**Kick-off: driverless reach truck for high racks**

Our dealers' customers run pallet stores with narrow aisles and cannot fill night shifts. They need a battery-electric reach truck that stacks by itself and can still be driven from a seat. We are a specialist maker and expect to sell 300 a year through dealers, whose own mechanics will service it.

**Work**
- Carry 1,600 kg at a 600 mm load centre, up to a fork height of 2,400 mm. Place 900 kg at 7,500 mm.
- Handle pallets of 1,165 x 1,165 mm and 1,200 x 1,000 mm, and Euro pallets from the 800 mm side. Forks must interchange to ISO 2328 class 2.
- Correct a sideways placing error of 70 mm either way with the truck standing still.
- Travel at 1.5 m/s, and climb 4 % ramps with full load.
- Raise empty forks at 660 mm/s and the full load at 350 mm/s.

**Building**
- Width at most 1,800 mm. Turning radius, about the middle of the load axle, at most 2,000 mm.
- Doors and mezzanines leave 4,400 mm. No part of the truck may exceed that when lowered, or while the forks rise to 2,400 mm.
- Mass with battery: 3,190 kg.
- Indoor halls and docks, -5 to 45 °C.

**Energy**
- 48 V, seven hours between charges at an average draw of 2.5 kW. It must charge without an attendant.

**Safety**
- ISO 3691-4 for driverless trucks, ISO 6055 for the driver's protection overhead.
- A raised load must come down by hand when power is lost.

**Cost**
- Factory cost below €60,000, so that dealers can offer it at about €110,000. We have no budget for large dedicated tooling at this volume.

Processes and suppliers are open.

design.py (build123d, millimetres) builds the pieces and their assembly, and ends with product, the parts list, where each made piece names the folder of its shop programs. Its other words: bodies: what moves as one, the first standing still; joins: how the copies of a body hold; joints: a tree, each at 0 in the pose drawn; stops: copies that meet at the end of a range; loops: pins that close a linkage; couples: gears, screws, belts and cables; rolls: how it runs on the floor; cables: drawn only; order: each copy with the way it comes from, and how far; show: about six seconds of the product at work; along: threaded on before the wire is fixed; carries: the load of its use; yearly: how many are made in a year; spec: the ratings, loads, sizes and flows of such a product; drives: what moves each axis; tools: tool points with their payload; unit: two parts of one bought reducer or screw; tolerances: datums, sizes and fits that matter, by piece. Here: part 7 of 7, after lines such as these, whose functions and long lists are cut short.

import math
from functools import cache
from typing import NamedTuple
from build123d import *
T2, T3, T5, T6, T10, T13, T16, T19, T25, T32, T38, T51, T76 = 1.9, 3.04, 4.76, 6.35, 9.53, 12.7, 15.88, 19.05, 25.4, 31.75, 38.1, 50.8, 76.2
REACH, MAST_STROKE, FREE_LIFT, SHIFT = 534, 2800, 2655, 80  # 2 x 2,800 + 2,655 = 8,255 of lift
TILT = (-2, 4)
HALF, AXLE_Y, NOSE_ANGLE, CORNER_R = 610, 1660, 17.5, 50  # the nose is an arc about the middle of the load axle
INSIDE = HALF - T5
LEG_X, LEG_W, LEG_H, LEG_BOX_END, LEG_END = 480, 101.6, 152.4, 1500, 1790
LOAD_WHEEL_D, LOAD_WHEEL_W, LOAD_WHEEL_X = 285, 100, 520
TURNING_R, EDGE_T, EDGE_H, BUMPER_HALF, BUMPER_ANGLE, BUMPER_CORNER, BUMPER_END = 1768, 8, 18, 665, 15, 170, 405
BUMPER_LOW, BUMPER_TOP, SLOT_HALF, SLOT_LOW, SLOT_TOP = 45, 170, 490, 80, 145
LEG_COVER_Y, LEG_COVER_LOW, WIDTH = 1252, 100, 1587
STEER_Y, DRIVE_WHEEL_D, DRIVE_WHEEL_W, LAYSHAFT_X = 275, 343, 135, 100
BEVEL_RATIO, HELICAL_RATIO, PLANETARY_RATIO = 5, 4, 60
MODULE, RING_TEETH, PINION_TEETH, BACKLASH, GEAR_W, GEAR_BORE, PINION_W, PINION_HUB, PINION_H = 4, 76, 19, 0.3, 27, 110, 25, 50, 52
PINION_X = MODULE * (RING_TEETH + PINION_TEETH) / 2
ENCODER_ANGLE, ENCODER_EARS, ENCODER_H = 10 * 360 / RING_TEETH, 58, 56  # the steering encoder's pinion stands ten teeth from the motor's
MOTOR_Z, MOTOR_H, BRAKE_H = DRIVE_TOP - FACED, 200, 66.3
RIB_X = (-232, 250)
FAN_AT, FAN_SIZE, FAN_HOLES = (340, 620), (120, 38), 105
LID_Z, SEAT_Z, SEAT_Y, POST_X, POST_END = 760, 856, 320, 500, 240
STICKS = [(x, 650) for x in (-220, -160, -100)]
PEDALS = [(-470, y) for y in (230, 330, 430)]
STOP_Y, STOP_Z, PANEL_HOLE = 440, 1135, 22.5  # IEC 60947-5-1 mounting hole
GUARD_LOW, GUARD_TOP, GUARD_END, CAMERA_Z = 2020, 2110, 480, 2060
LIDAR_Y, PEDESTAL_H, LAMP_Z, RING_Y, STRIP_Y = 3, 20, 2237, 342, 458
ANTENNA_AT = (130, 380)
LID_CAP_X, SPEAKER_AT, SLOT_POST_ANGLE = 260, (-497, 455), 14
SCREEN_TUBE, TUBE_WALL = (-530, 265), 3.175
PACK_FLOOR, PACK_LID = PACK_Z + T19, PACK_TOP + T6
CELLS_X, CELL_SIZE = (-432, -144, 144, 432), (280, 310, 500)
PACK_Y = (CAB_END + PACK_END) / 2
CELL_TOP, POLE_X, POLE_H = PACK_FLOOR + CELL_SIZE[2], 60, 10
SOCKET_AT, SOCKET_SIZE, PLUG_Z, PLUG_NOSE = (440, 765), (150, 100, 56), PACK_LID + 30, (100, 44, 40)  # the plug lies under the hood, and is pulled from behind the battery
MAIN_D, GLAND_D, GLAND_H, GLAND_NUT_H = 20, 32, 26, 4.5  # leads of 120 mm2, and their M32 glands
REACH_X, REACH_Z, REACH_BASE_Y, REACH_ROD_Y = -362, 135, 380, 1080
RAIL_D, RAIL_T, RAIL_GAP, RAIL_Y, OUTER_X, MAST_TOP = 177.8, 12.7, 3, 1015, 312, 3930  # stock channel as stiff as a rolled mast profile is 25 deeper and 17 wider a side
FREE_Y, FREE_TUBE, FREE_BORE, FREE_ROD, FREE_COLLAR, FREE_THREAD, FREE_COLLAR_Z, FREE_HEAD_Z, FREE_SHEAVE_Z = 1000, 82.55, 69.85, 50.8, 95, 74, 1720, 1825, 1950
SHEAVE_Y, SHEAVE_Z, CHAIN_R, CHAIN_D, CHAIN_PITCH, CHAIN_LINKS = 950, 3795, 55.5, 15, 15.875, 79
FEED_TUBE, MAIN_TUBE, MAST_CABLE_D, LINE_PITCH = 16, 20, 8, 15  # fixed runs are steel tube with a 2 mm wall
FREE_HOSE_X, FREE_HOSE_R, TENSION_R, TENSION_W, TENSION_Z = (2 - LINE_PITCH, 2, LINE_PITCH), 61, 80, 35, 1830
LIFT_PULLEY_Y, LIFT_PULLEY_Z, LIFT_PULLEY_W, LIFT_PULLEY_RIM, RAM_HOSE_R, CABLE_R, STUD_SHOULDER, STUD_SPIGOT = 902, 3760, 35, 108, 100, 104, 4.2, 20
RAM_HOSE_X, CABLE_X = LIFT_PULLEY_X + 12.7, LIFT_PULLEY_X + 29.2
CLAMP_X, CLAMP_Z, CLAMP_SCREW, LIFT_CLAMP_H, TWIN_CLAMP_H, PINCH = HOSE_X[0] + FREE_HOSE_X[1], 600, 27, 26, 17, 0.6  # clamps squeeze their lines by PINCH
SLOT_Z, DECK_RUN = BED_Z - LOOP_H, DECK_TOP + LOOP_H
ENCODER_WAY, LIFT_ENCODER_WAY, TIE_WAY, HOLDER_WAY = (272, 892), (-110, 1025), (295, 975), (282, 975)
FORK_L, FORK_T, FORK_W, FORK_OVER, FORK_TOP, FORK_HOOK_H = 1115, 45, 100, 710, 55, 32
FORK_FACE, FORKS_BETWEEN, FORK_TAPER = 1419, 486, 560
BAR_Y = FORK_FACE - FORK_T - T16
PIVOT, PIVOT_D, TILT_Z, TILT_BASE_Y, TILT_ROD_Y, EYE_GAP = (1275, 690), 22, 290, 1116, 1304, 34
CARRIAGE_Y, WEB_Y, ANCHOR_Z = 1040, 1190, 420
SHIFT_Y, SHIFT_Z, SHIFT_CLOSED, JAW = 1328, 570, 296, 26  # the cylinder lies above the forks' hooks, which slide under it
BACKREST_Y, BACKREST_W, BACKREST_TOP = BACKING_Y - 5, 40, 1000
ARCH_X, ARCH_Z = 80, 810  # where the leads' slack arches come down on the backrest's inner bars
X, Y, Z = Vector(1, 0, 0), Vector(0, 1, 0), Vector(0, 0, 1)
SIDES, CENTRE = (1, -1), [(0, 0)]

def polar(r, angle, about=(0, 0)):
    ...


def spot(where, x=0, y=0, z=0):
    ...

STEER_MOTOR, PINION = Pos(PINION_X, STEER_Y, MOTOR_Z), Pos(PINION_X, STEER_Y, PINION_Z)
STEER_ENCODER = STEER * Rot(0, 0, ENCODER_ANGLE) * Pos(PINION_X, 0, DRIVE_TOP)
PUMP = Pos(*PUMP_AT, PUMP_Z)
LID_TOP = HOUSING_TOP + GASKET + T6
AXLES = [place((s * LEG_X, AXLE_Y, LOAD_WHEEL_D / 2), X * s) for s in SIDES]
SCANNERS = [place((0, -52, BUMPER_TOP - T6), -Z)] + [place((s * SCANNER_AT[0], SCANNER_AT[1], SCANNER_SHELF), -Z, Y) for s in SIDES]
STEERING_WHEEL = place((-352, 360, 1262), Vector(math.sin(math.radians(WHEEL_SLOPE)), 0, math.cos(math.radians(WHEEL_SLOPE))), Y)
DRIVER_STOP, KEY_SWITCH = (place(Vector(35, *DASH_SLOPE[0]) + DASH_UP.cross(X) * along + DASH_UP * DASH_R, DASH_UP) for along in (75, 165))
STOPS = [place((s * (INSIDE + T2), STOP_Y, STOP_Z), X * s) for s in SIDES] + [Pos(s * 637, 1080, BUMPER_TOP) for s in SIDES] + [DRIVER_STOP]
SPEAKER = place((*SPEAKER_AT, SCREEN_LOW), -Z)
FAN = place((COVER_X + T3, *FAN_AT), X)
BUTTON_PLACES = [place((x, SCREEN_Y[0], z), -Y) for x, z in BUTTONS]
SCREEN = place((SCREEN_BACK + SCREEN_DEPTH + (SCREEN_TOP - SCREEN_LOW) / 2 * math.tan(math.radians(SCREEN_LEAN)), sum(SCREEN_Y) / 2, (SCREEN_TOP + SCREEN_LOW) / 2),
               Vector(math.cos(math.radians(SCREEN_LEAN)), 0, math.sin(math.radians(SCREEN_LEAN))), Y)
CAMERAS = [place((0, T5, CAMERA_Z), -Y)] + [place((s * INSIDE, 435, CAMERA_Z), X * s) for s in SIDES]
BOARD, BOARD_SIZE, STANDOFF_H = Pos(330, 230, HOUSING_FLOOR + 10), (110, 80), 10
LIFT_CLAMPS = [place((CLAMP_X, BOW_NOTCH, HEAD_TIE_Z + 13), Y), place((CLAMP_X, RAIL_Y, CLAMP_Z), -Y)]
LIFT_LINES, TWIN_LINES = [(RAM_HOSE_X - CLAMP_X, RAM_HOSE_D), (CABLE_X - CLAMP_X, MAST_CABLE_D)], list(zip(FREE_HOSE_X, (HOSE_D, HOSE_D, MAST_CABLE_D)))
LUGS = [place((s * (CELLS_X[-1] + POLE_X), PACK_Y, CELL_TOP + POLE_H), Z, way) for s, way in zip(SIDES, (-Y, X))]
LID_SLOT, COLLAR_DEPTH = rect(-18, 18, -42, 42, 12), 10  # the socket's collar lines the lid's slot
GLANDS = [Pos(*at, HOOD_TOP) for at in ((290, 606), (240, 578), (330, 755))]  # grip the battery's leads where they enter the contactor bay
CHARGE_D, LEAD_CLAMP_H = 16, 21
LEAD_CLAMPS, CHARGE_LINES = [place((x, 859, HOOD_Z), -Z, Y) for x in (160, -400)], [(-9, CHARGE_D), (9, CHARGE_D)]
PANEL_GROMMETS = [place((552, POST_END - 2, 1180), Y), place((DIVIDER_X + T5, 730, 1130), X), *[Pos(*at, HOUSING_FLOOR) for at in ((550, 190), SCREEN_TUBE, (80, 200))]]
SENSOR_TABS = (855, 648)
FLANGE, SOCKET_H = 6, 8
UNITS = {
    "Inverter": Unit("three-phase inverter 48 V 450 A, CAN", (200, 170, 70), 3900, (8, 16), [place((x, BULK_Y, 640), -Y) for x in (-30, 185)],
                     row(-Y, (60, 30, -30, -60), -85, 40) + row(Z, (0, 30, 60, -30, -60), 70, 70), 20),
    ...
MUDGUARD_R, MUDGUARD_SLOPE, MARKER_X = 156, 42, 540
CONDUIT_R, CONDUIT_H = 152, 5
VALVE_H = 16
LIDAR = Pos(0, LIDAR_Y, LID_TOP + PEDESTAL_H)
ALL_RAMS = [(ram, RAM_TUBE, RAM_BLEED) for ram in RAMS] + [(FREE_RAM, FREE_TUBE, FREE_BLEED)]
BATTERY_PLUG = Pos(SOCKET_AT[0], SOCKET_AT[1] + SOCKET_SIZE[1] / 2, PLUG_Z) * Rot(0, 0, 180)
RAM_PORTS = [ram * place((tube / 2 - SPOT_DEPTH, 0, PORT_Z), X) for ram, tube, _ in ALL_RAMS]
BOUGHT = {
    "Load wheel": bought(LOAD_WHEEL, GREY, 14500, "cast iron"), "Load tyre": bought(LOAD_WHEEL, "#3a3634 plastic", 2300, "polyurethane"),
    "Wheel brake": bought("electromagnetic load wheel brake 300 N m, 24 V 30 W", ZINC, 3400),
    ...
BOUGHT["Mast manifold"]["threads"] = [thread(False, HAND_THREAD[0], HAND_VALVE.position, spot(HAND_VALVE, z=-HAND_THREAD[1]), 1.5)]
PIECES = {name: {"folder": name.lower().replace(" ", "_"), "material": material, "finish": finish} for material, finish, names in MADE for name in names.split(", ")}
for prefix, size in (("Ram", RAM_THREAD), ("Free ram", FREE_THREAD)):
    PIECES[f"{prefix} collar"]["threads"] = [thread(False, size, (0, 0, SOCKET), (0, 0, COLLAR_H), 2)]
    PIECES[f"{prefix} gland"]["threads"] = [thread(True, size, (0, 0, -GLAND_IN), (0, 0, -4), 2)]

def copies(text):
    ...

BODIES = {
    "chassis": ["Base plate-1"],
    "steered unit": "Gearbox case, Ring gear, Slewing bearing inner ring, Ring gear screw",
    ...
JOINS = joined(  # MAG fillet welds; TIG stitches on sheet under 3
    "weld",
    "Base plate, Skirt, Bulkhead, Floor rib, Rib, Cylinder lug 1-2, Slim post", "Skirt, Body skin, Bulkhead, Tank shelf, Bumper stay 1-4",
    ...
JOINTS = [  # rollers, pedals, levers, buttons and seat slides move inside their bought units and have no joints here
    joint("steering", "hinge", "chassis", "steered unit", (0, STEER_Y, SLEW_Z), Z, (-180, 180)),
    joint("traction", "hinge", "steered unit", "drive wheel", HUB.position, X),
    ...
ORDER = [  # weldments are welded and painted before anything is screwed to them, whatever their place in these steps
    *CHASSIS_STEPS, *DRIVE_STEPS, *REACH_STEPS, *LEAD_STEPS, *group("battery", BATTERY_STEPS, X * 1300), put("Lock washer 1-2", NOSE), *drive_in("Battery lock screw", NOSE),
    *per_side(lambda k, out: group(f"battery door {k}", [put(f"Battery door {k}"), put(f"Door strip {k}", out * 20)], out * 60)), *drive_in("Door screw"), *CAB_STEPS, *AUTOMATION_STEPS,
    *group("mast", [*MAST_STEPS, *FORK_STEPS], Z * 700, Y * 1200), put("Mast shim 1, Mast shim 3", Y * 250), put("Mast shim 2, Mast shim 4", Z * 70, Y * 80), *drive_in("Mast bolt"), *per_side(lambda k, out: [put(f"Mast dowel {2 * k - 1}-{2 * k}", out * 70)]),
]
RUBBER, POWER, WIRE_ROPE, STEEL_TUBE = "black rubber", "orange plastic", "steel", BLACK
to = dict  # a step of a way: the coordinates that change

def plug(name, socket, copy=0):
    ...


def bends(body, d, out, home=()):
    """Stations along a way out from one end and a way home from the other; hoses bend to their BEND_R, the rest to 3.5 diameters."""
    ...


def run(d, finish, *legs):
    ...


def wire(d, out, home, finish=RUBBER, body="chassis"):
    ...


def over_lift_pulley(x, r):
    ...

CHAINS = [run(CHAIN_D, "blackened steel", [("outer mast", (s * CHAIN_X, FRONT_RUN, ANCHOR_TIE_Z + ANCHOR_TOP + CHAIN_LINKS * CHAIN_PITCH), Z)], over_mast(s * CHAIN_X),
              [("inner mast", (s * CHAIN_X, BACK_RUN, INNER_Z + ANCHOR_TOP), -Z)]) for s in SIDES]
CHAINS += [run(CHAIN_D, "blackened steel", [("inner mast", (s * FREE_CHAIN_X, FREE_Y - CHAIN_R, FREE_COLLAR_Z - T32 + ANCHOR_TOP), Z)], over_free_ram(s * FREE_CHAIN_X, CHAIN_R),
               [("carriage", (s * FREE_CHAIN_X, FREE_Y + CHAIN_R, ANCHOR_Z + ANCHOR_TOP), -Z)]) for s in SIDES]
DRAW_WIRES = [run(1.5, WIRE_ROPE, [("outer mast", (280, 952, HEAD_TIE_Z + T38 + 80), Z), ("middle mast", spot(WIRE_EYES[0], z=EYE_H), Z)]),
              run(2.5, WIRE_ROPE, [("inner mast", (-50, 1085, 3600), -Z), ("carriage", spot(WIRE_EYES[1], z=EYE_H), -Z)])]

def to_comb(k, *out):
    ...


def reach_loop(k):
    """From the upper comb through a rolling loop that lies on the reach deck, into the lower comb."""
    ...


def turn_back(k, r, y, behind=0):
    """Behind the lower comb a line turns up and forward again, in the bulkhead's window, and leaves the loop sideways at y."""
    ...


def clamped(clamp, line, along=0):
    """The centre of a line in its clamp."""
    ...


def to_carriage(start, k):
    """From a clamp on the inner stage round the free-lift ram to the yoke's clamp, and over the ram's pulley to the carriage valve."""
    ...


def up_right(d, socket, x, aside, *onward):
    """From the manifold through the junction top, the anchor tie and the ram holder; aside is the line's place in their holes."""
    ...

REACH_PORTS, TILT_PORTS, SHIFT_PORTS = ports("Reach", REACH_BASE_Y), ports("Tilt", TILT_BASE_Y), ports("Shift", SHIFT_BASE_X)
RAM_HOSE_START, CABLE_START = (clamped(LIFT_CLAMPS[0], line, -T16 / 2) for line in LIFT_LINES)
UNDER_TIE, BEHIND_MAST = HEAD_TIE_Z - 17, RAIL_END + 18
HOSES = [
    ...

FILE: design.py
    run(8, RUBBER, bends("carriage", 8, (plug("Carriage valve", 3), to(y=1228), to(x=SHIFT_PORTS[0], z=SHIFT_Z), to(y=1257))), [("tilt frame", (SHIFT_PORTS[0], SHIFT_Y - 30, SHIFT_Z), Y)]),
    run(8, RUBBER, bends("carriage", 8, (plug("Carriage valve", 6), to(y=1228), to(x=65, z=650), to(y=1257))),  # the gland lies in front of a tilt arm, so its port faces up
        bends("tilt frame", 8, ((65, SHIFT_Y - 29, 650), to(y=SHIFT_Y), to(x=SHIFT_PORTS[1]), to(z=SHIFT_Z + 30)))),
]


def from_plug(y, z, gland, aside=0):
    """From the side of the battery plug, over the battery's lid and up through a gland into the contactor bay."""
    start, (x, y, _) = spot(BATTERY_PLUG, PLUG_NOSE[0] / 2, y, z), GLANDS[gland].position
    return start, to(x=x + aside, z=PACK_LID + MAIN_D / 2 + 0.5 if gland < 2 else start.Z), to(y=y)


def charge_lead(k):
    """From the battery plug under the hood to the cab's corner, and down its duct to the charging plate."""
    clamp, x = spot(LEAD_CLAMPS[0], CHARGE_LINES[k][0], z=CHARGE_D / 2 - PINCH), -561 - 18 * k
    return wire(CHARGE_D, ((SOCKET_AT[0] - PLUG_NOSE[0] / 2, clamp.Y, PLUG_Z + 13), to(x=350), to(x=250, z=clamp.Z), to(x=x), to(y=700), to(y=620, z=1080), to(y=526 - 10 * k), to(z=990), to(x=-574 - 16 * k, z=910),
                           to(z=470), to(x=-555, y=489 - 18 * k, z=410), to(z=350)), (spot(UNITS["Charging plate"].places[0]) + Y * (9 - 18 * k),))


def down_duct(x, y, window_z, z):
    """From the contactor bay through the bulkhead's window and down behind the seat."""
    return to(x=x, y=610, z=window_z), to(y=y), to(z=z)


TRACTION_AT, PUMP_BOX = Pos(0, STEER_Y, MOTOR_Z), PUMP * Pos(-122, 0, 272)
POWER_CABLES = [
    wire(MAIN_D, (spot(LUGS[0], 46, 0, 12.5), to(y=670), to(y=plug("Pack fuse", 0).Y, z=plug("Pack fuse", 0).Z)), (plug("Pack fuse", 0),), POWER),
    wire(MAIN_D, (plug("Pack fuse", 1), to(x=plug("Battery manager", 0).X)), (plug("Battery manager", 0), to(y=740)), POWER),
    wire(MAIN_D, (spot(LUGS[1], 46, 0, 12.5), to(x=-430), to(x=-390, z=plug("Battery manager", 1).Z)), (plug("Battery manager", 1), to(y=PACK_Y))),
    *[wire(d, (plug("Battery manager", 3 + k), to(x=195), to(x=335, y=SOCKET_AT[1] + 26 * (k - 1))), ((SOCKET_AT[0], SOCKET_AT[1] + 26 * (k - 1), PACK_LID - COLLAR_DEPTH), to(z=plug("Battery manager", 3).Z)), finish)
      for k, (d, finish) in enumerate(((MAIN_D, POWER), (MAIN_D, RUBBER), (CHARGE_D, POWER)))],
    wire(MAIN_D, (*from_plug(-20, -10, 0), to(z=1213)), (plug("Main fuse", 0), to(z=1213)), POWER),
    wire(MAIN_D, (plug("Main fuse", 1), to(z=1215)), (plug("Contactor", 0),), POWER),
    wire(MAIN_D, (plug("Contactor", 1), to(y=745, z=1204)), (plug("Contactor", 1, 1),), POWER),
    wire(MAIN_D, (plug("Contactor", 0, 1), to(x=532, z=1205), *down_duct(532, 497, 1205, 495)), (plug("Inverter", 0, 1), to(z=495)), POWER),
    wire(MAIN_D, (*from_plug(-46, -10, 1), to(z=1190), to(x=400, y=572), to(x=556, z=1165), to(y=466), to(z=488)), (plug("Inverter", 1, 1), to(z=488), to(x=290, y=466))),
    *[wire(15, (plug("Inverter", a, 1), to(z=z)), (plug("Inverter", b), to(z=z)), POWER) for a, b, z in ((2, 1, 490), (3, 0, 506))],
    charge_lead(0), charge_lead(1),
    *[wire(13, (plug("Inverter", 4 + k), to(y=412)), (spot(TRACTION_AT, 30 * k - 30, 137, 110),), POWER) for k in range(3)],
    *[wire(15, (plug("Inverter", 4 + k, 1), to(y=412 - 22 * k)), (spot(PUMP_BOX, 0, 54 - 25 * k), to(z=660)), POWER) for k in range(3)],
    # An inverter's sockets 0 and 3 are plus, 1 and 2 minus; the steering fuse sits in the plus lead
    *[wire(6, (plug("Inverter", 3 - k), to(z=522 - 8 * k), to(x=-10, y=520)), (end, to(z=522 - 8 * k)), POWER) for k, end in enumerate((plug("Steering fuse", 0), plug("Steering controller", 1)))],
    wire(6, (plug("Steering fuse", 1),), (plug("Steering controller", 0),), POWER),
    wire(10, (plug("Steering controller", 2), to(z=742), to(x=290, y=440), to(x=PINION_X, y=340, z=790)), (spot(STEER_MOTOR, z=250), to(z=790)), POWER),
    wire(6, (*from_plug(-8, 10, 2, 4), to(z=1185)), (plug("Converter", 0), to(z=1185))),
    *[wire(6, (plug("Contactor", k, 1), to(z=1226 + 8 * k), to(y=760 - 15 * k)), (plug("Precharge unit", k), to(z=1226 + 8 * k)), POWER) for k in (0, 1)],
    wire(6, (plug("Main fuse", 2), to(z=1180), to(x=385), to(y=800)), (plug("Converter", 2), to(z=1180)), POWER),
]

OUTSIDE, HOLE_Y, HOLE_Z = 636, 470, 115  # the run under the side guards, and the skirt's holes


NODE_WAY = 519  # the node's leads run along the bulkhead, behind the hoses


def from_node(socket, s, k):
    """From the chassis node through a rib's window and the skirt; k spreads the leads over the hole."""
    dy, dz = polar(7, 72 * k) if k < 5 else (0, 0)
    return plug("Chassis node", socket), to(z=318), to(y=NODE_WAY, z=296 - 3 * k), to(x=440 if s > 0 else -290), to(z=205), to(x=s * 540), to(y=HOLE_Y + dy, z=HOLE_Z + dz), to(x=s * (OUTSIDE + 2 * k))


BEHIND_SCREEN = spot(SCREEN, -40, 60, -22)
BOARD_PLUGS = {"supply": (43, 0), "computer": (-30, 30), "safety": (-10, 30), "switch": (10, 30), "screen": (30, 30), **{f"lamp {k}": (20 * k - 30, -30) for k in range(4)}}


def board_plug(name, z):
    return spot(BOARD, *BOARD_PLUGS[name], 1.6), to(z=z)


def down_post(k, z):
    """From the roof housing down the broad post; k spreads five leads over the grommet."""
    x, y = polar(7, 72 * k, tuple(PANEL_GROMMETS[2].position)[:2])
    return to(z=2215 + 12 * k), to(x=x, y=y), to(z=z)


def post_to_bay(k):
    """On through the post's grommet and the duct into the contactor bay."""
    x, z = polar(7, 72 * k, (PANEL_GROMMETS[0].position.X, PANEL_GROMMETS[0].position.Z))
    return *down_post(k, z), to(x=x, y=225), to(y=300), to(x=576, y=380), to(y=600)


def into_dash(start, k):
    """From the contactor bay through the divider's grommet; k spreads five leads over it."""
    y, z = polar(7, 72 * k, (PANEL_GROMMETS[1].position.Y, PANEL_GROMMETS[1].position.Z))
    return start, to(z=1180 + 6 * k), to(x=158, y=y), to(z=z), to(x=70)


def over_shift(d, socket, x, onward, home=()):
    """Up the carriage's web and down a bar of the backrest, tied to both; the free arch between them takes up side shift and tilt."""
    return run(d, RUBBER, bends("carriage", d, (plug("Carriage valve", socket), to(y=WEB_Y + T19 + d), to(z=ARCH_Z))),
               bends("forks", d, ((x, BACKREST_Y + BACKREST_W - T6 - d, ARCH_Z), *onward), home))


SIGNAL_CABLES = [
    *[wire(5, (plug("Battery manager", 2), to(y=690 - 6 * k)), ((x, 690 - 6 * k, CELL_TOP), to(z=988))) for k, x in enumerate(CELLS_X)],
    wire(5, (*from_plug(-18, 10, 2, -4), to(z=1175)), (plug("Master controller", 3), to(z=1175))),
    wire(5, (plug("Master controller", 2), to(z=1243), to(x=520, y=700)), (plug("Precharge unit", 2), to(z=1243))),
    wire(6, (plug("Converter", 4), to(z=1185)), (plug("Stop node", 7), to(z=1185))),
    wire(8, (plug("Converter", 1), to(z=1195)), (plug("Master controller", 1), to(z=1195))),
    wire(5, (*into_dash(plug("Master controller", 0), 0), to(x=STICKS[2][0])), ((STICKS[2][0], STICKS[2][1] + 24, 1130),)),
    *[wire(5, ((x + 20, y, 1130),), ((x + 40, y, 1130),)) for x, y in STICKS[:2]],
    wire(5, (*into_dash(plug("Master controller", 5), 1), to(x=-460), to(x=-531, y=640, z=1130), to(y=490), to(x=-440, y=360), to(z=1200)), (spot(STEERING_WHEEL, z=-36), to(x=-392, z=1211))),
    wire(5, (*into_dash(plug("Stop node", 0), 2), to(x=-470), to(x=-539, y=640, z=1130), to(y=490), to(x=-520, y=STOP_Y, z=STOP_Z)), (spot(STOPS[1], z=-36),)),
    *[wire(5, into_dash(start, k), (spot(device, z=-36), to(z=1122))) for start, k, device in ((plug("Stop node", 1), 3, DRIVER_STOP), (plug("Converter", 3), 4, KEY_SWITCH))],
    wire(5, (plug("Stop node", 2), to(z=1225), to(x=560), to(y=780, z=1170), to(y=680), to(x=524, y=600, z=STOP_Z), to(y=STOP_Y)), (spot(STOPS[0], z=-36), to(x=545))),
    *[wire(6, (plug("Stop node", 3 + k), to(z=1240 - 8 * k)), (plug("Contactor", 2, k), to(z=1240 - 8 * k))) for k in (0, 1)],
    wire(6, (plug("Safety controller", 3), *post_to_bay(2), to(y=820, z=1200)), (plug("Stop node", 5), to(z=1200))),
    wire(5, (plug("Network switch", 8), *post_to_bay(1), to(x=500, z=1232), to(x=380)), (plug("Master controller", 4), to(z=1232))),
    wire(5, (plug("Network switch", 9), *down_post(4, 278), to(y=400), to(x=330, y=514)), (plug("Chassis node", 17), to(y=514, z=278))),
    wire(8, (plug("Master controller", 6), to(z=1205), to(y=585), to(x=524), to(y=505, z=1185), to(z=735)), (plug("Steering controller", 4), to(z=735))),
    wire(6, (plug("Steering controller", 3), to(z=735), to(x=300, y=432)), (plug("Inverter", 7, 1), to(y=432))),
    wire(6, (plug("Steering controller", 3), to(z=742), to(x=250, y=440), to(x=-60)), (plug("Inverter", 7), to(y=440))),
    wire(6, (plug("Inverter", 8), to(y=420), to(x=-60, y=390, z=650)), (spot(TRACTION_AT, 0, 100, 191), to(y=405))),
    wire(6, (plug("Stop node", 6), to(z=1212), to(x=550, y=830), to(x=568, y=640, z=1140), to(x=520, y=560), to(y=522), to(z=728), to(x=440, y=462), to(x=330), to(x=250, y=425, z=742), to(x=0, y=400)),
         (spot(TRACTION_AT, -82.5, 0, MOTOR_H + 40), to(x=-115), to(y=380, z=742))),  # brake
    wire(5, (plug("Travel encoder", 0), to(y=325), to(x=-105, y=372), to(z=510), to(y=470, z=485), to(z=plug("Chassis node", 21).Z)), (plug("Chassis node", 21), to(x=-60))),
    wire(6, (spot(STEER_ENCODER, z=ENCODER_H + SOCKET_H), to(z=556), to(x=70, y=445), to(x=50, z=482), to(x=-85, y=460), to(z=plug("Chassis node", 20).Z)), (plug("Chassis node", 20), to(x=-50))),
    wire(6, (plug("Inverter", 8, 1), to(y=350)), (spot(PUMP, -105, 0, 386), to(x=250))),
    wire(4, (plug("Steering controller", 3), to(z=728), to(x=300, y=470), to(x=200, y=400, z=790)), ((200, 400, SEAT_Z + 18),)),
    wire(5, (plug("Master controller", 7), to(z=1212), to(y=578), to(x=545, z=1180), to(y=515), to(z=400)), (plug("Horn", 0), to(x=500))),
    wire(10, (plug("Master controller", 8), to(z=1195), to(x=380, y=595), to(x=560, z=1180), to(y=440), to(z=290), to(x=330, y=493)), (plug("Chassis node", 13), to(z=290))),
    wire(10, (spot(BOARD, *BOARD_PLUGS["supply"], 1.6), *post_to_bay(0), to(x=520, y=580, z=1222), to(x=400)), (plug("Master controller", 9), to(z=1222))),
    wire(8, (plug("Safety controller", 2), *down_post(3, 284), to(y=400), to(x=330, y=508)), (plug("Chassis node", 6), to(z=284))),
    wire(5, (plug("Chassis node", 16), to(y=NODE_WAY, z=310), to(x=-280), to(z=REACH_Z), to(y=480)), ((REACH_X + 30, 480, REACH_Z),)),
    wire(4, (plug("Chassis node", 18), to(z=312), to(x=-40, y=524), to(z=425), to(x=-115, y=495), to(z=510), to(x=-128, y=380)), (spot(FAN, 40, -FAN_SIZE[0] / 2, FAN_SIZE[1] / 2),)),
    wire(5, (plug("Chassis node", 0), to(z=305), to(x=RIB_X[1] - 22)), (plug("Home switch", 0), to(z=305))),
    wire(8, (plug("Chassis node", 7), to(z=300), to(x=-30, y=NODE_WAY), to(x=-300)), (plug("Valve block", 8), to(z=390), to(x=-300))),
    wire(5, (plug("Chassis node", 1), to(z=305), to(x=-30, y=NODE_WAY), to(x=-275), to(z=430), to(x=-560, y=515), to(z=525), to(x=-500)), ((-500, PEDALS[2][1] + 22, 525),)),
    *[wire(5, ((x - 30, y + 22, 505),), ((x - 30, y + 78, 505),)) for x, y in PEDALS[:2]],
    *[cable for s, stop, scanner, sockets in zip(SIDES, STOPS[2:4], SCANNERS[1:], ((4, 5, 11), (2, 8, 9))) for cable in (
        wire(5, (*from_node(sockets[0], s, 0), to(y=1000, z=105)), (spot(stop, z=-36), to(z=105))),
        wire(6, (*from_node(sockets[1], s, 1), to(y=1500), to(y=scanner.position.Y, z=105)), (spot(scanner) - X * s * 40 - Z * 25,)),
        wire(4, (*from_node(sockets[2], s, 2), to(y=1560), to(x=s * 625, y=AXLE_Y, z=200), to(z=293)), ((s * (MARKER_X + 3), AXLE_Y, 293),)))],
    *[wire(3, (*from_node(socket, s, 5), to(y=LEG_BOX_END + 3.5), to(x=s * 570), to(x=s * 530, z=LOAD_WHEEL_D / 2)), (spot(axle, -CONDUIT_R, 0, T32 + CONDUIT_H / 2), to(y=LEG_BOX_END + 3.5)))
      for s, axle, socket in zip(SIDES, AXLES, (14, 15))],
    wire(6, (*from_node(10, 1, 3), to(y=130, z=126), to(x=540, y=55), to(x=150, y=-52)), (spot(SCANNERS[0], 50, 0, 39),)),
    wire(4, (*from_node(12, 1, 4), to(y=440, z=52), to(x=BUMPER_HALF + EDGE_T / 2)), ((BUMPER_HALF + EDGE_T / 2, BUMPER_END, 52),)),
    wire(4, ((BUMPER_HALF + EDGE_T / 2, BUMPER_END, 58), to(y=BUMPER_END + 15)), ((BUMPER_HALF + EDGE_T / 2, BUMPER_END, BUMPER_TOP - EDGE_H / 2), to(y=BUMPER_END + 15))),
    wire(6, board_plug("computer", 2240), (plug("Computer", 0), to(z=2240))),
    wire(8, board_plug("safety", 2250), (plug("Safety controller", 1), to(z=2250))),
    wire(5, board_plug("switch", 2200), (plug("Network switch", 3), to(z=2200))),
    *[wire(4, board_plug(f"lamp {2 * k + j}", 2290 + 6 * j), ((s * INSIDE, y, LAMP_Z), to(x=s * 560), to(y=y - 100, z=2290 + 6 * j))) for k, s in enumerate(SIDES) for j, y in enumerate((RING_Y + 72.5, STRIP_Y))],
    wire(5, (plug("Network switch", 4), to(z=2235)), (plug("Computer", 1), to(z=2235), to(y=415))),
    wire(5, (plug("Network switch", 5), to(z=2228), to(x=80)), (plug("Safety controller", 0), to(z=2245))),
    wire(5, (plug("Network switch", 7), to(z=2275)), ((*ANTENNA_AT, LID_TOP - 14), to(z=2275))),
    wire(6, (plug("Network switch", 6), to(z=2300)), (LIDAR.position, to(z=2300))),
    *[wire(5, (plug("Network switch", k), to(z=2200 + 6 * k), to(x=74 + 6 * k, y=200), to(z=CAMERA_Z)), (spot(camera, z=-20), to(x=spot(camera, z=-60).X, y=spot(camera, z=-60).Y))) for k, camera in enumerate(CAMERAS)],
    *[wire(5, (*start, to(x=SCREEN_TUBE[0], y=SCREEN_TUBE[1] + by), to(z=1660)), (BEHIND_SCREEN + Y * 3 * by, to(x=SCREEN_TUBE[0], z=BEHIND_SCREEN.Z - 7)))
      for start, by in ((board_plug("screen", 2270), -3), ((plug("Computer", 2), to(z=2250)), 3))],
    *[wire(3, (spot(button, z=-36), to(y=270)), (spot(SCREEN, -70, button.position.Z - SCREEN.position.Z, -22), to(x=button.position.X - 6))) for button in BUTTON_PLACES],
    wire(3, (spot(SPEAKER, z=-36), to(z=1490)), (spot(SCREEN, 80, -50, -22), to(x=SPEAKER_AT[0] - 8))),
    run(12, RUBBER, to_comb(4, plug("Chassis node", 19), to(x=-25)), reach_loop(4),  # power, two CAN pairs and Ethernet
        bends("outer mast", 12, (*turn_back(4, 42, 606), to(x=60), to(x=200, z=DECK_RUN), to(x=402), to(y=BEHIND_MAST - 10), to(z=695), to(x=374, y=1160, z=745), to(z=930), to(y=1205, z=1040), to(z=1100)),
              (plug("Mast manifold", 6), to(z=1100)))),
    run(MAST_CABLE_D, RUBBER, up_right(MAST_CABLE_D, 4, 354, (10, 0), to(x=320, y=930, z=UNDER_TIE), to(y=780), to(x=130), to(x=CABLE_X, y=CABLE_START.Y), to(z=CABLE_START.Z + T16)),
        over_lift_pulley(CABLE_X, CABLE_R), to_carriage(clamped(LIFT_CLAMPS[1], LIFT_LINES[1], 20), 2)),
    run(5, RUBBER, up_right(5, 5, 363, (4, 10.5), to(z=UNDER_TIE - 20), to(x=ENCODER_WAY[0], y=ENCODER_WAY[1]), to(z=plug("Mast encoder", 0).Z), to(y=plug("Mast encoder", 0).Y))),
    wire(5, (plug("Overhead sensor", 0), to(z=plug("Lift encoder", 1).Z)), (plug("Lift encoder", 1),), body="inner mast"),
    wire(5, (plug("Lift encoder", 0), to(x=LIFT_ENCODER_WAY[0]), to(z=3500), to(y=LIFT_ENCODER_WAY[1], z=3400), to(z=700), to(y=1033, z=670), to(z=520), to(y=1000, z=450), to(y=935, z=330)), ((FREE_HOSE_X[2], FREE_Y - FREE_HOSE_R, 450), to(y=935, z=330)), body="inner mast"),
    over_shift(6, 8, 16 - ARCH_X, (to(z=600), to(y=BAR_Y + T16 + 6, z=570), to(z=340)), (plug("Pallet camera", 0), to(z=295))),
    *[over_shift(5, n, s * ARCH_X, (to(z=630), to(x=s * 280), to(x=s * 330, y=1326), to(x=s * 410), to(z=590), to(y=1357), to(z=SENSOR_TABS[1] - 26))) for n, s in zip((9, 7), SIDES)],
    run(5, RUBBER, bends("carriage", 5, (plug("Carriage valve", 10), to(y=1200), to(x=-60, z=420), to(z=TILT_Z))), [("tilt barrel", (-37.5, 1200, TILT_Z), X)]),
    run(5, RUBBER, bends("carriage", 5, (plug("Carriage valve", 11), to(y=1225), to(z=SHIFT_Z), to(y=1250))), [("tilt frame", (36, SHIFT_Y - 30, SHIFT_Z), Y)]),
    *[wire(4, ((s * (FORKS_BETWEEN / 2 + 5), FORK_FACE - 20, 34), to(y=BAR_Y + T16 + 6), to(z=290), to(x=s * 120)), (plug("Pallet camera", n), to(z=265), to(x=s * 70, y=BAR_Y + T16 + 6, z=290)), body="forks") for n, s in zip((1, 2), SIDES)],
    *[wire(5, ((s * 410, 1357, SENSOR_TABS[1] + 26),), ((s * 410, 1357, SENSOR_TABS[0] - 39),), body="forks") for s in SIDES],
]
product = {
    "name": "Autonomous reach truck forklift, 1,600 kg",
    "yearly": 300,
    "pieces": {**PIECES, **BOUGHT},
    "bodies": {name: copies(text) if isinstance(text, str) else text for name, text in BODIES.items()},
    "joins": JOINS,
    "joints": JOINTS,
    "stops": [
        {"joint": "reach", "at": 0, "between": ["Reach cheek-1", "Buffer-1"]}, {"joint": "reach", "at": REACH, "between": ["Reach roller-2", "Buffer-3"]},
        {"joint": "mast lift", "at": 0, "between": ["Middle foot-1", "Stop pad-1"]}, {"joint": "mast lift", "at": MAST_STROKE, "between": ["Ram piston-1", "Ram gland-1"]},
        {"joint": "free lift", "at": 0, "between": ["Carriage plate-1", "Stop pad-5"]}, {"joint": "free lift", "at": FREE_LIFT, "between": ["Free ram piston-1", "Free ram gland-1"]},
        *[{"joint": "side shift", "at": s * SHIFT, "between": ["Shift rod-1", "Shift cylinder-1"]} for s in SIDES],
    ],
    "loops": [{"between": ["tilt rod", "tilt frame"], "at": [0, TILT_ROD_Y, TILT_Z], "axis": [1, 0, 0]}],
    "couples": [
        {"follows": "steering pinion", "drive": "steering", "ratio": -RING_TEETH / PINION_TEETH, "between": ["Steering pinion-1", "Ring gear-1"]},
        {"follows": "encoder pinion", "drive": "steering", "ratio": -RING_TEETH / PINION_TEETH, "between": ["Encoder pinion-1", "Ring gear-1"]},
        {"follows": "steering rotor", "drive": "steering pinion", "ratio": PLANETARY_RATIO, "between": ["Steering rotor-1", "Steering motor shaft-1"], "unit": True},
        {"follows": "layshaft", "drive": "traction", "ratio": BEVEL_RATIO, "between": ["Gearbox layshaft-1", "Gearbox wheel shaft-1"], "unit": True},
        # steering also rolls the layshaft round the rotor's pinion; the ratio is that of straight running
        {"follows": "traction rotor", "drive": "layshaft", "ratio": -HELICAL_RATIO, "between": ["Gearbox input pinion-1", "Gearbox layshaft-1"], "unit": True},
        {"follows": "inner lift", "drive": "mast lift", "ratio": 1, "cable": True},
        {"follows": "free ram", "drive": "free lift", "ratio": 0.5, "cable": True},
        *[{"follows": name, "drive": "mast lift", "ratio": math.degrees(1 / r), "cable": True} for name, r in (("sheave 1", CHAIN_R), ("sheave 2", CHAIN_R), ("mast pulley 1", RAM_HOSE_R), ("mast pulley 2", CHAIN_R))],
        *[{"follows": name, "drive": "free lift", "ratio": math.degrees(0.5 / r), "cable": True} for name, r in (("sheave 3", CHAIN_R), ("sheave 4", CHAIN_R), ("free lift pulley", FREE_HOSE_R))],
    ],
    "rolls": {"along": [0, 1, 0], "wheels": [["traction", "Drive tyre-1"], ["right load wheel", "Load tyre-1"], ["left load wheel", "Load tyre-2"]], "driven_by": "traction"},
    # Lift speeds are those of the empty truck. The pump's inverter is limited to 14 kW, which lifts the rated load at 420 mm/s: 51 l/min at 130 bar, 12.9 kW and 305 A
    "drives": [  # cylinders: rated at 160 bar, peak at the 180 bar of the relief valve; their "brake" is the closed valve
        {"joint": "traction", "by": ["Traction motor-1", "Traction rotor-1"], "rated": 680, "peak": 1500, "speed": 500, "brake": True, "with": "steering"},
        {"joint": "steering", "by": ["Steering motor-1", "Steering rotor-1"], "rated": 380, "peak": 760, "speed": 60},
        {"joint": "reach", "by": ["Reach cylinder-1", "Reach rod-1"], "rated": 20000, "peak": 22500, "speed": 150, "brake": True},
        {"joint": "mast lift", "by": ["Ram tube-1", "Ram rod-1"], "rated": 64800, "peak": 72900, "speed": 330, "brake": True},  # the force of both side rams, of which one is named
        {"joint": "free lift", "by": ["Free ram tube-1", "Free ram rod-1"], "rated": 30000, "peak": 34000, "speed": 660, "brake": True},  # at the carriage, behind the 2:1 chains
        {"joint": "tilt", "by": ["Tilt cylinder-1", "Tilt rod-1"], "rated": 19500, "peak": 22000, "speed": 2.5, "brake": True},
        {"joint": "side shift", "by": ["Shift cylinder-1", "Shift rod-1"], "rated": 23500, "peak": 26500, "speed": 60, "brake": True},
    ],
    "tools": [{"on": "Fork-1", "at": [0, FORK_FACE + 600, FORK_TOP], "payload_kg": 1600}],  # both forks share it; LOAD_CHART derates it with height
    "carries": [{"on": ["Fork-1", "Fork-2"], "newtons": 15700}, {"on": ["Seat-1"], "newtons": 1000}],

    # Rails
    #   48 V, 500 A: four modules in series > 630 A pack fuse > battery manager > 640 A socket and hand-pulled plug > 500 A fuse > two 600 A contactors in series > inverters, on 120 mm2;
    #     the master controller holds the two inverters together to 480 A
    #   precharge: contactor 1 closes on no load, the precharge unit across contactor 2 fills the inverters' capacitors with 5 A at most, and contactor 2 closes when they report 95 % of the battery's voltage
    #   48 V, 50 A: inverter terminals > 63 A fuse > steering controller, on 10 mm2;  48 V, 15 A: battery plug > 20 A fuse > converter, which runs only while the key switch is on
    #   48 V, 200 A: charging plate > battery plug > battery manager's charge port and its 250 A fuse, on two single 70 mm2 leads; until its contactor closes, only the charger can make the pads live
    #   48 V, 17 A: charger's side of that contactor > battery manager > the four modules' heaters, until the cells are at 5 degrees; only then does the contactor close
    #   24 V, 25 A: converter > stop node (6 A), and master controller > chassis node (8 A) and roof harness > interface board (8 A) > safety controller
    # Drives
    #   traction motor: inverter 1, 3 x 50 mm2, and a lead for its encoder and thermistor; its 24 V brake: the stop node's third output
    #   pump motor: inverter 2, 3 x 70 mm2, and an encoder lead; steering motor and encoder: steering controller, one hybrid cable; home switch, load wheel brakes and fan: chassis node
    #   reach, lift, tilt and side shift: valve block coils from the chassis node; mast manifold and carriage valve on the mast cable; precharge relay: master controller
    # Sensors
    #   travel encoder and absolute steering encoder: safe inputs of the chassis node; the safety controller watches the speed and switches the scanners' fields by them
    #   reach encoder: chassis node; mast encoder: mast manifold; lift encoder and overhead sensor: T-piece in the carriage cable; tilt and shift encoders: carriage valve's junction box
    #   pallet camera, rack and load sensors: carriage valve's junction box; fork switches: pallet camera; lowering stops when the manifold's pressure sensor shows a slack chain
    #   three safety scanners, two safety edges, pedals, marker lamps: chassis node; seat switch: steering controller; levers, hand wheel, horn and the battery's pilot lead: master controller
    #   lidar, antenna and three cameras: network switch; display, its buttons and the speaker: computer and interface board; ring and strip lamps: interface board
    # Buses
    #   Ethernet: network switch > computer, safety controller, master controller, and through the chassis node and the mast cable > pallet camera
    #   CAN: master controller > inverters, steering controller, chassis node;  CANopen safety: safety controller > stop node and chassis node
    # Stops
    #   five stop buttons, two channels each: the driver's and those in the walls go to the stop node, those on the legs, the scanners and the edges to the chassis node
    #   two of the stop node's outputs each feed one contactor's suppressed coil and read its mirror contact; either contactor alone takes the 48 V from the inverters;
    #   its third output breaks both leads of the brake's coil, whatever the inverter does; the chassis node drops the valves' coils, and a contactor that has welded bars the next start
    #   without power, the lowering valve on the mast's right side lets all three rams down to the tank through a drain of its own
    #   and the hand pump by the pedals pushes the mast out, so that a wide pallet clears the legs
    "cables": CHAINS + DRAW_WIRES + HOSES + POWER_CABLES + SIGNAL_CABLES,
    "order": ORDER,
    "tolerances": {"together": [["Mast lug", "Reach cheek"]]},
    "show": [
        {"move": {"steering": 60}, "seconds": 0.6}, {"move": {"steering": 0}, "seconds": 0.5}, {"move": {"traction": -200, "free lift": 200}, "seconds": 0.9},
        {"move": {"free lift": FREE_LIFT, "tilt": TILT[1]}, "seconds": 1}, {"move": {"mast lift": 1500}, "seconds": 1}, {"move": {"side shift": SHIFT, "reach": REACH, "tilt": 0}, "seconds": 1},
        {"move": {"mast lift": 1450}, "seconds": 0.3}, {"move": {"reach": 0, "side shift": 0}, "seconds": 0.7}, {"move": {"mast lift": 0}, "seconds": 0.8}, {"move": {"free lift": 0, "traction": 0}, "seconds": 0.9},
    ],
    "spec": {"size": [WIDTH, 2642, MAST_TOP], "grams": 3190000, "volts": 48, "watts": 2500, "run_hours": 7, "celsius": [-5, 45],
             "loads": [{"in": tube, "bar": 180} for tube in ("Ram tube-1", "Free ram tube-1")],
             "flows": [{"of": "hydraulic oil", "bar": 180, "in": list(spot(port, z=VALVE_H - 2)), "out": list(spot(ram, z=z)), "bore": 10} for port, (ram, _, z) in zip(RAM_PORTS, ALL_RAMS)][1:]},
}
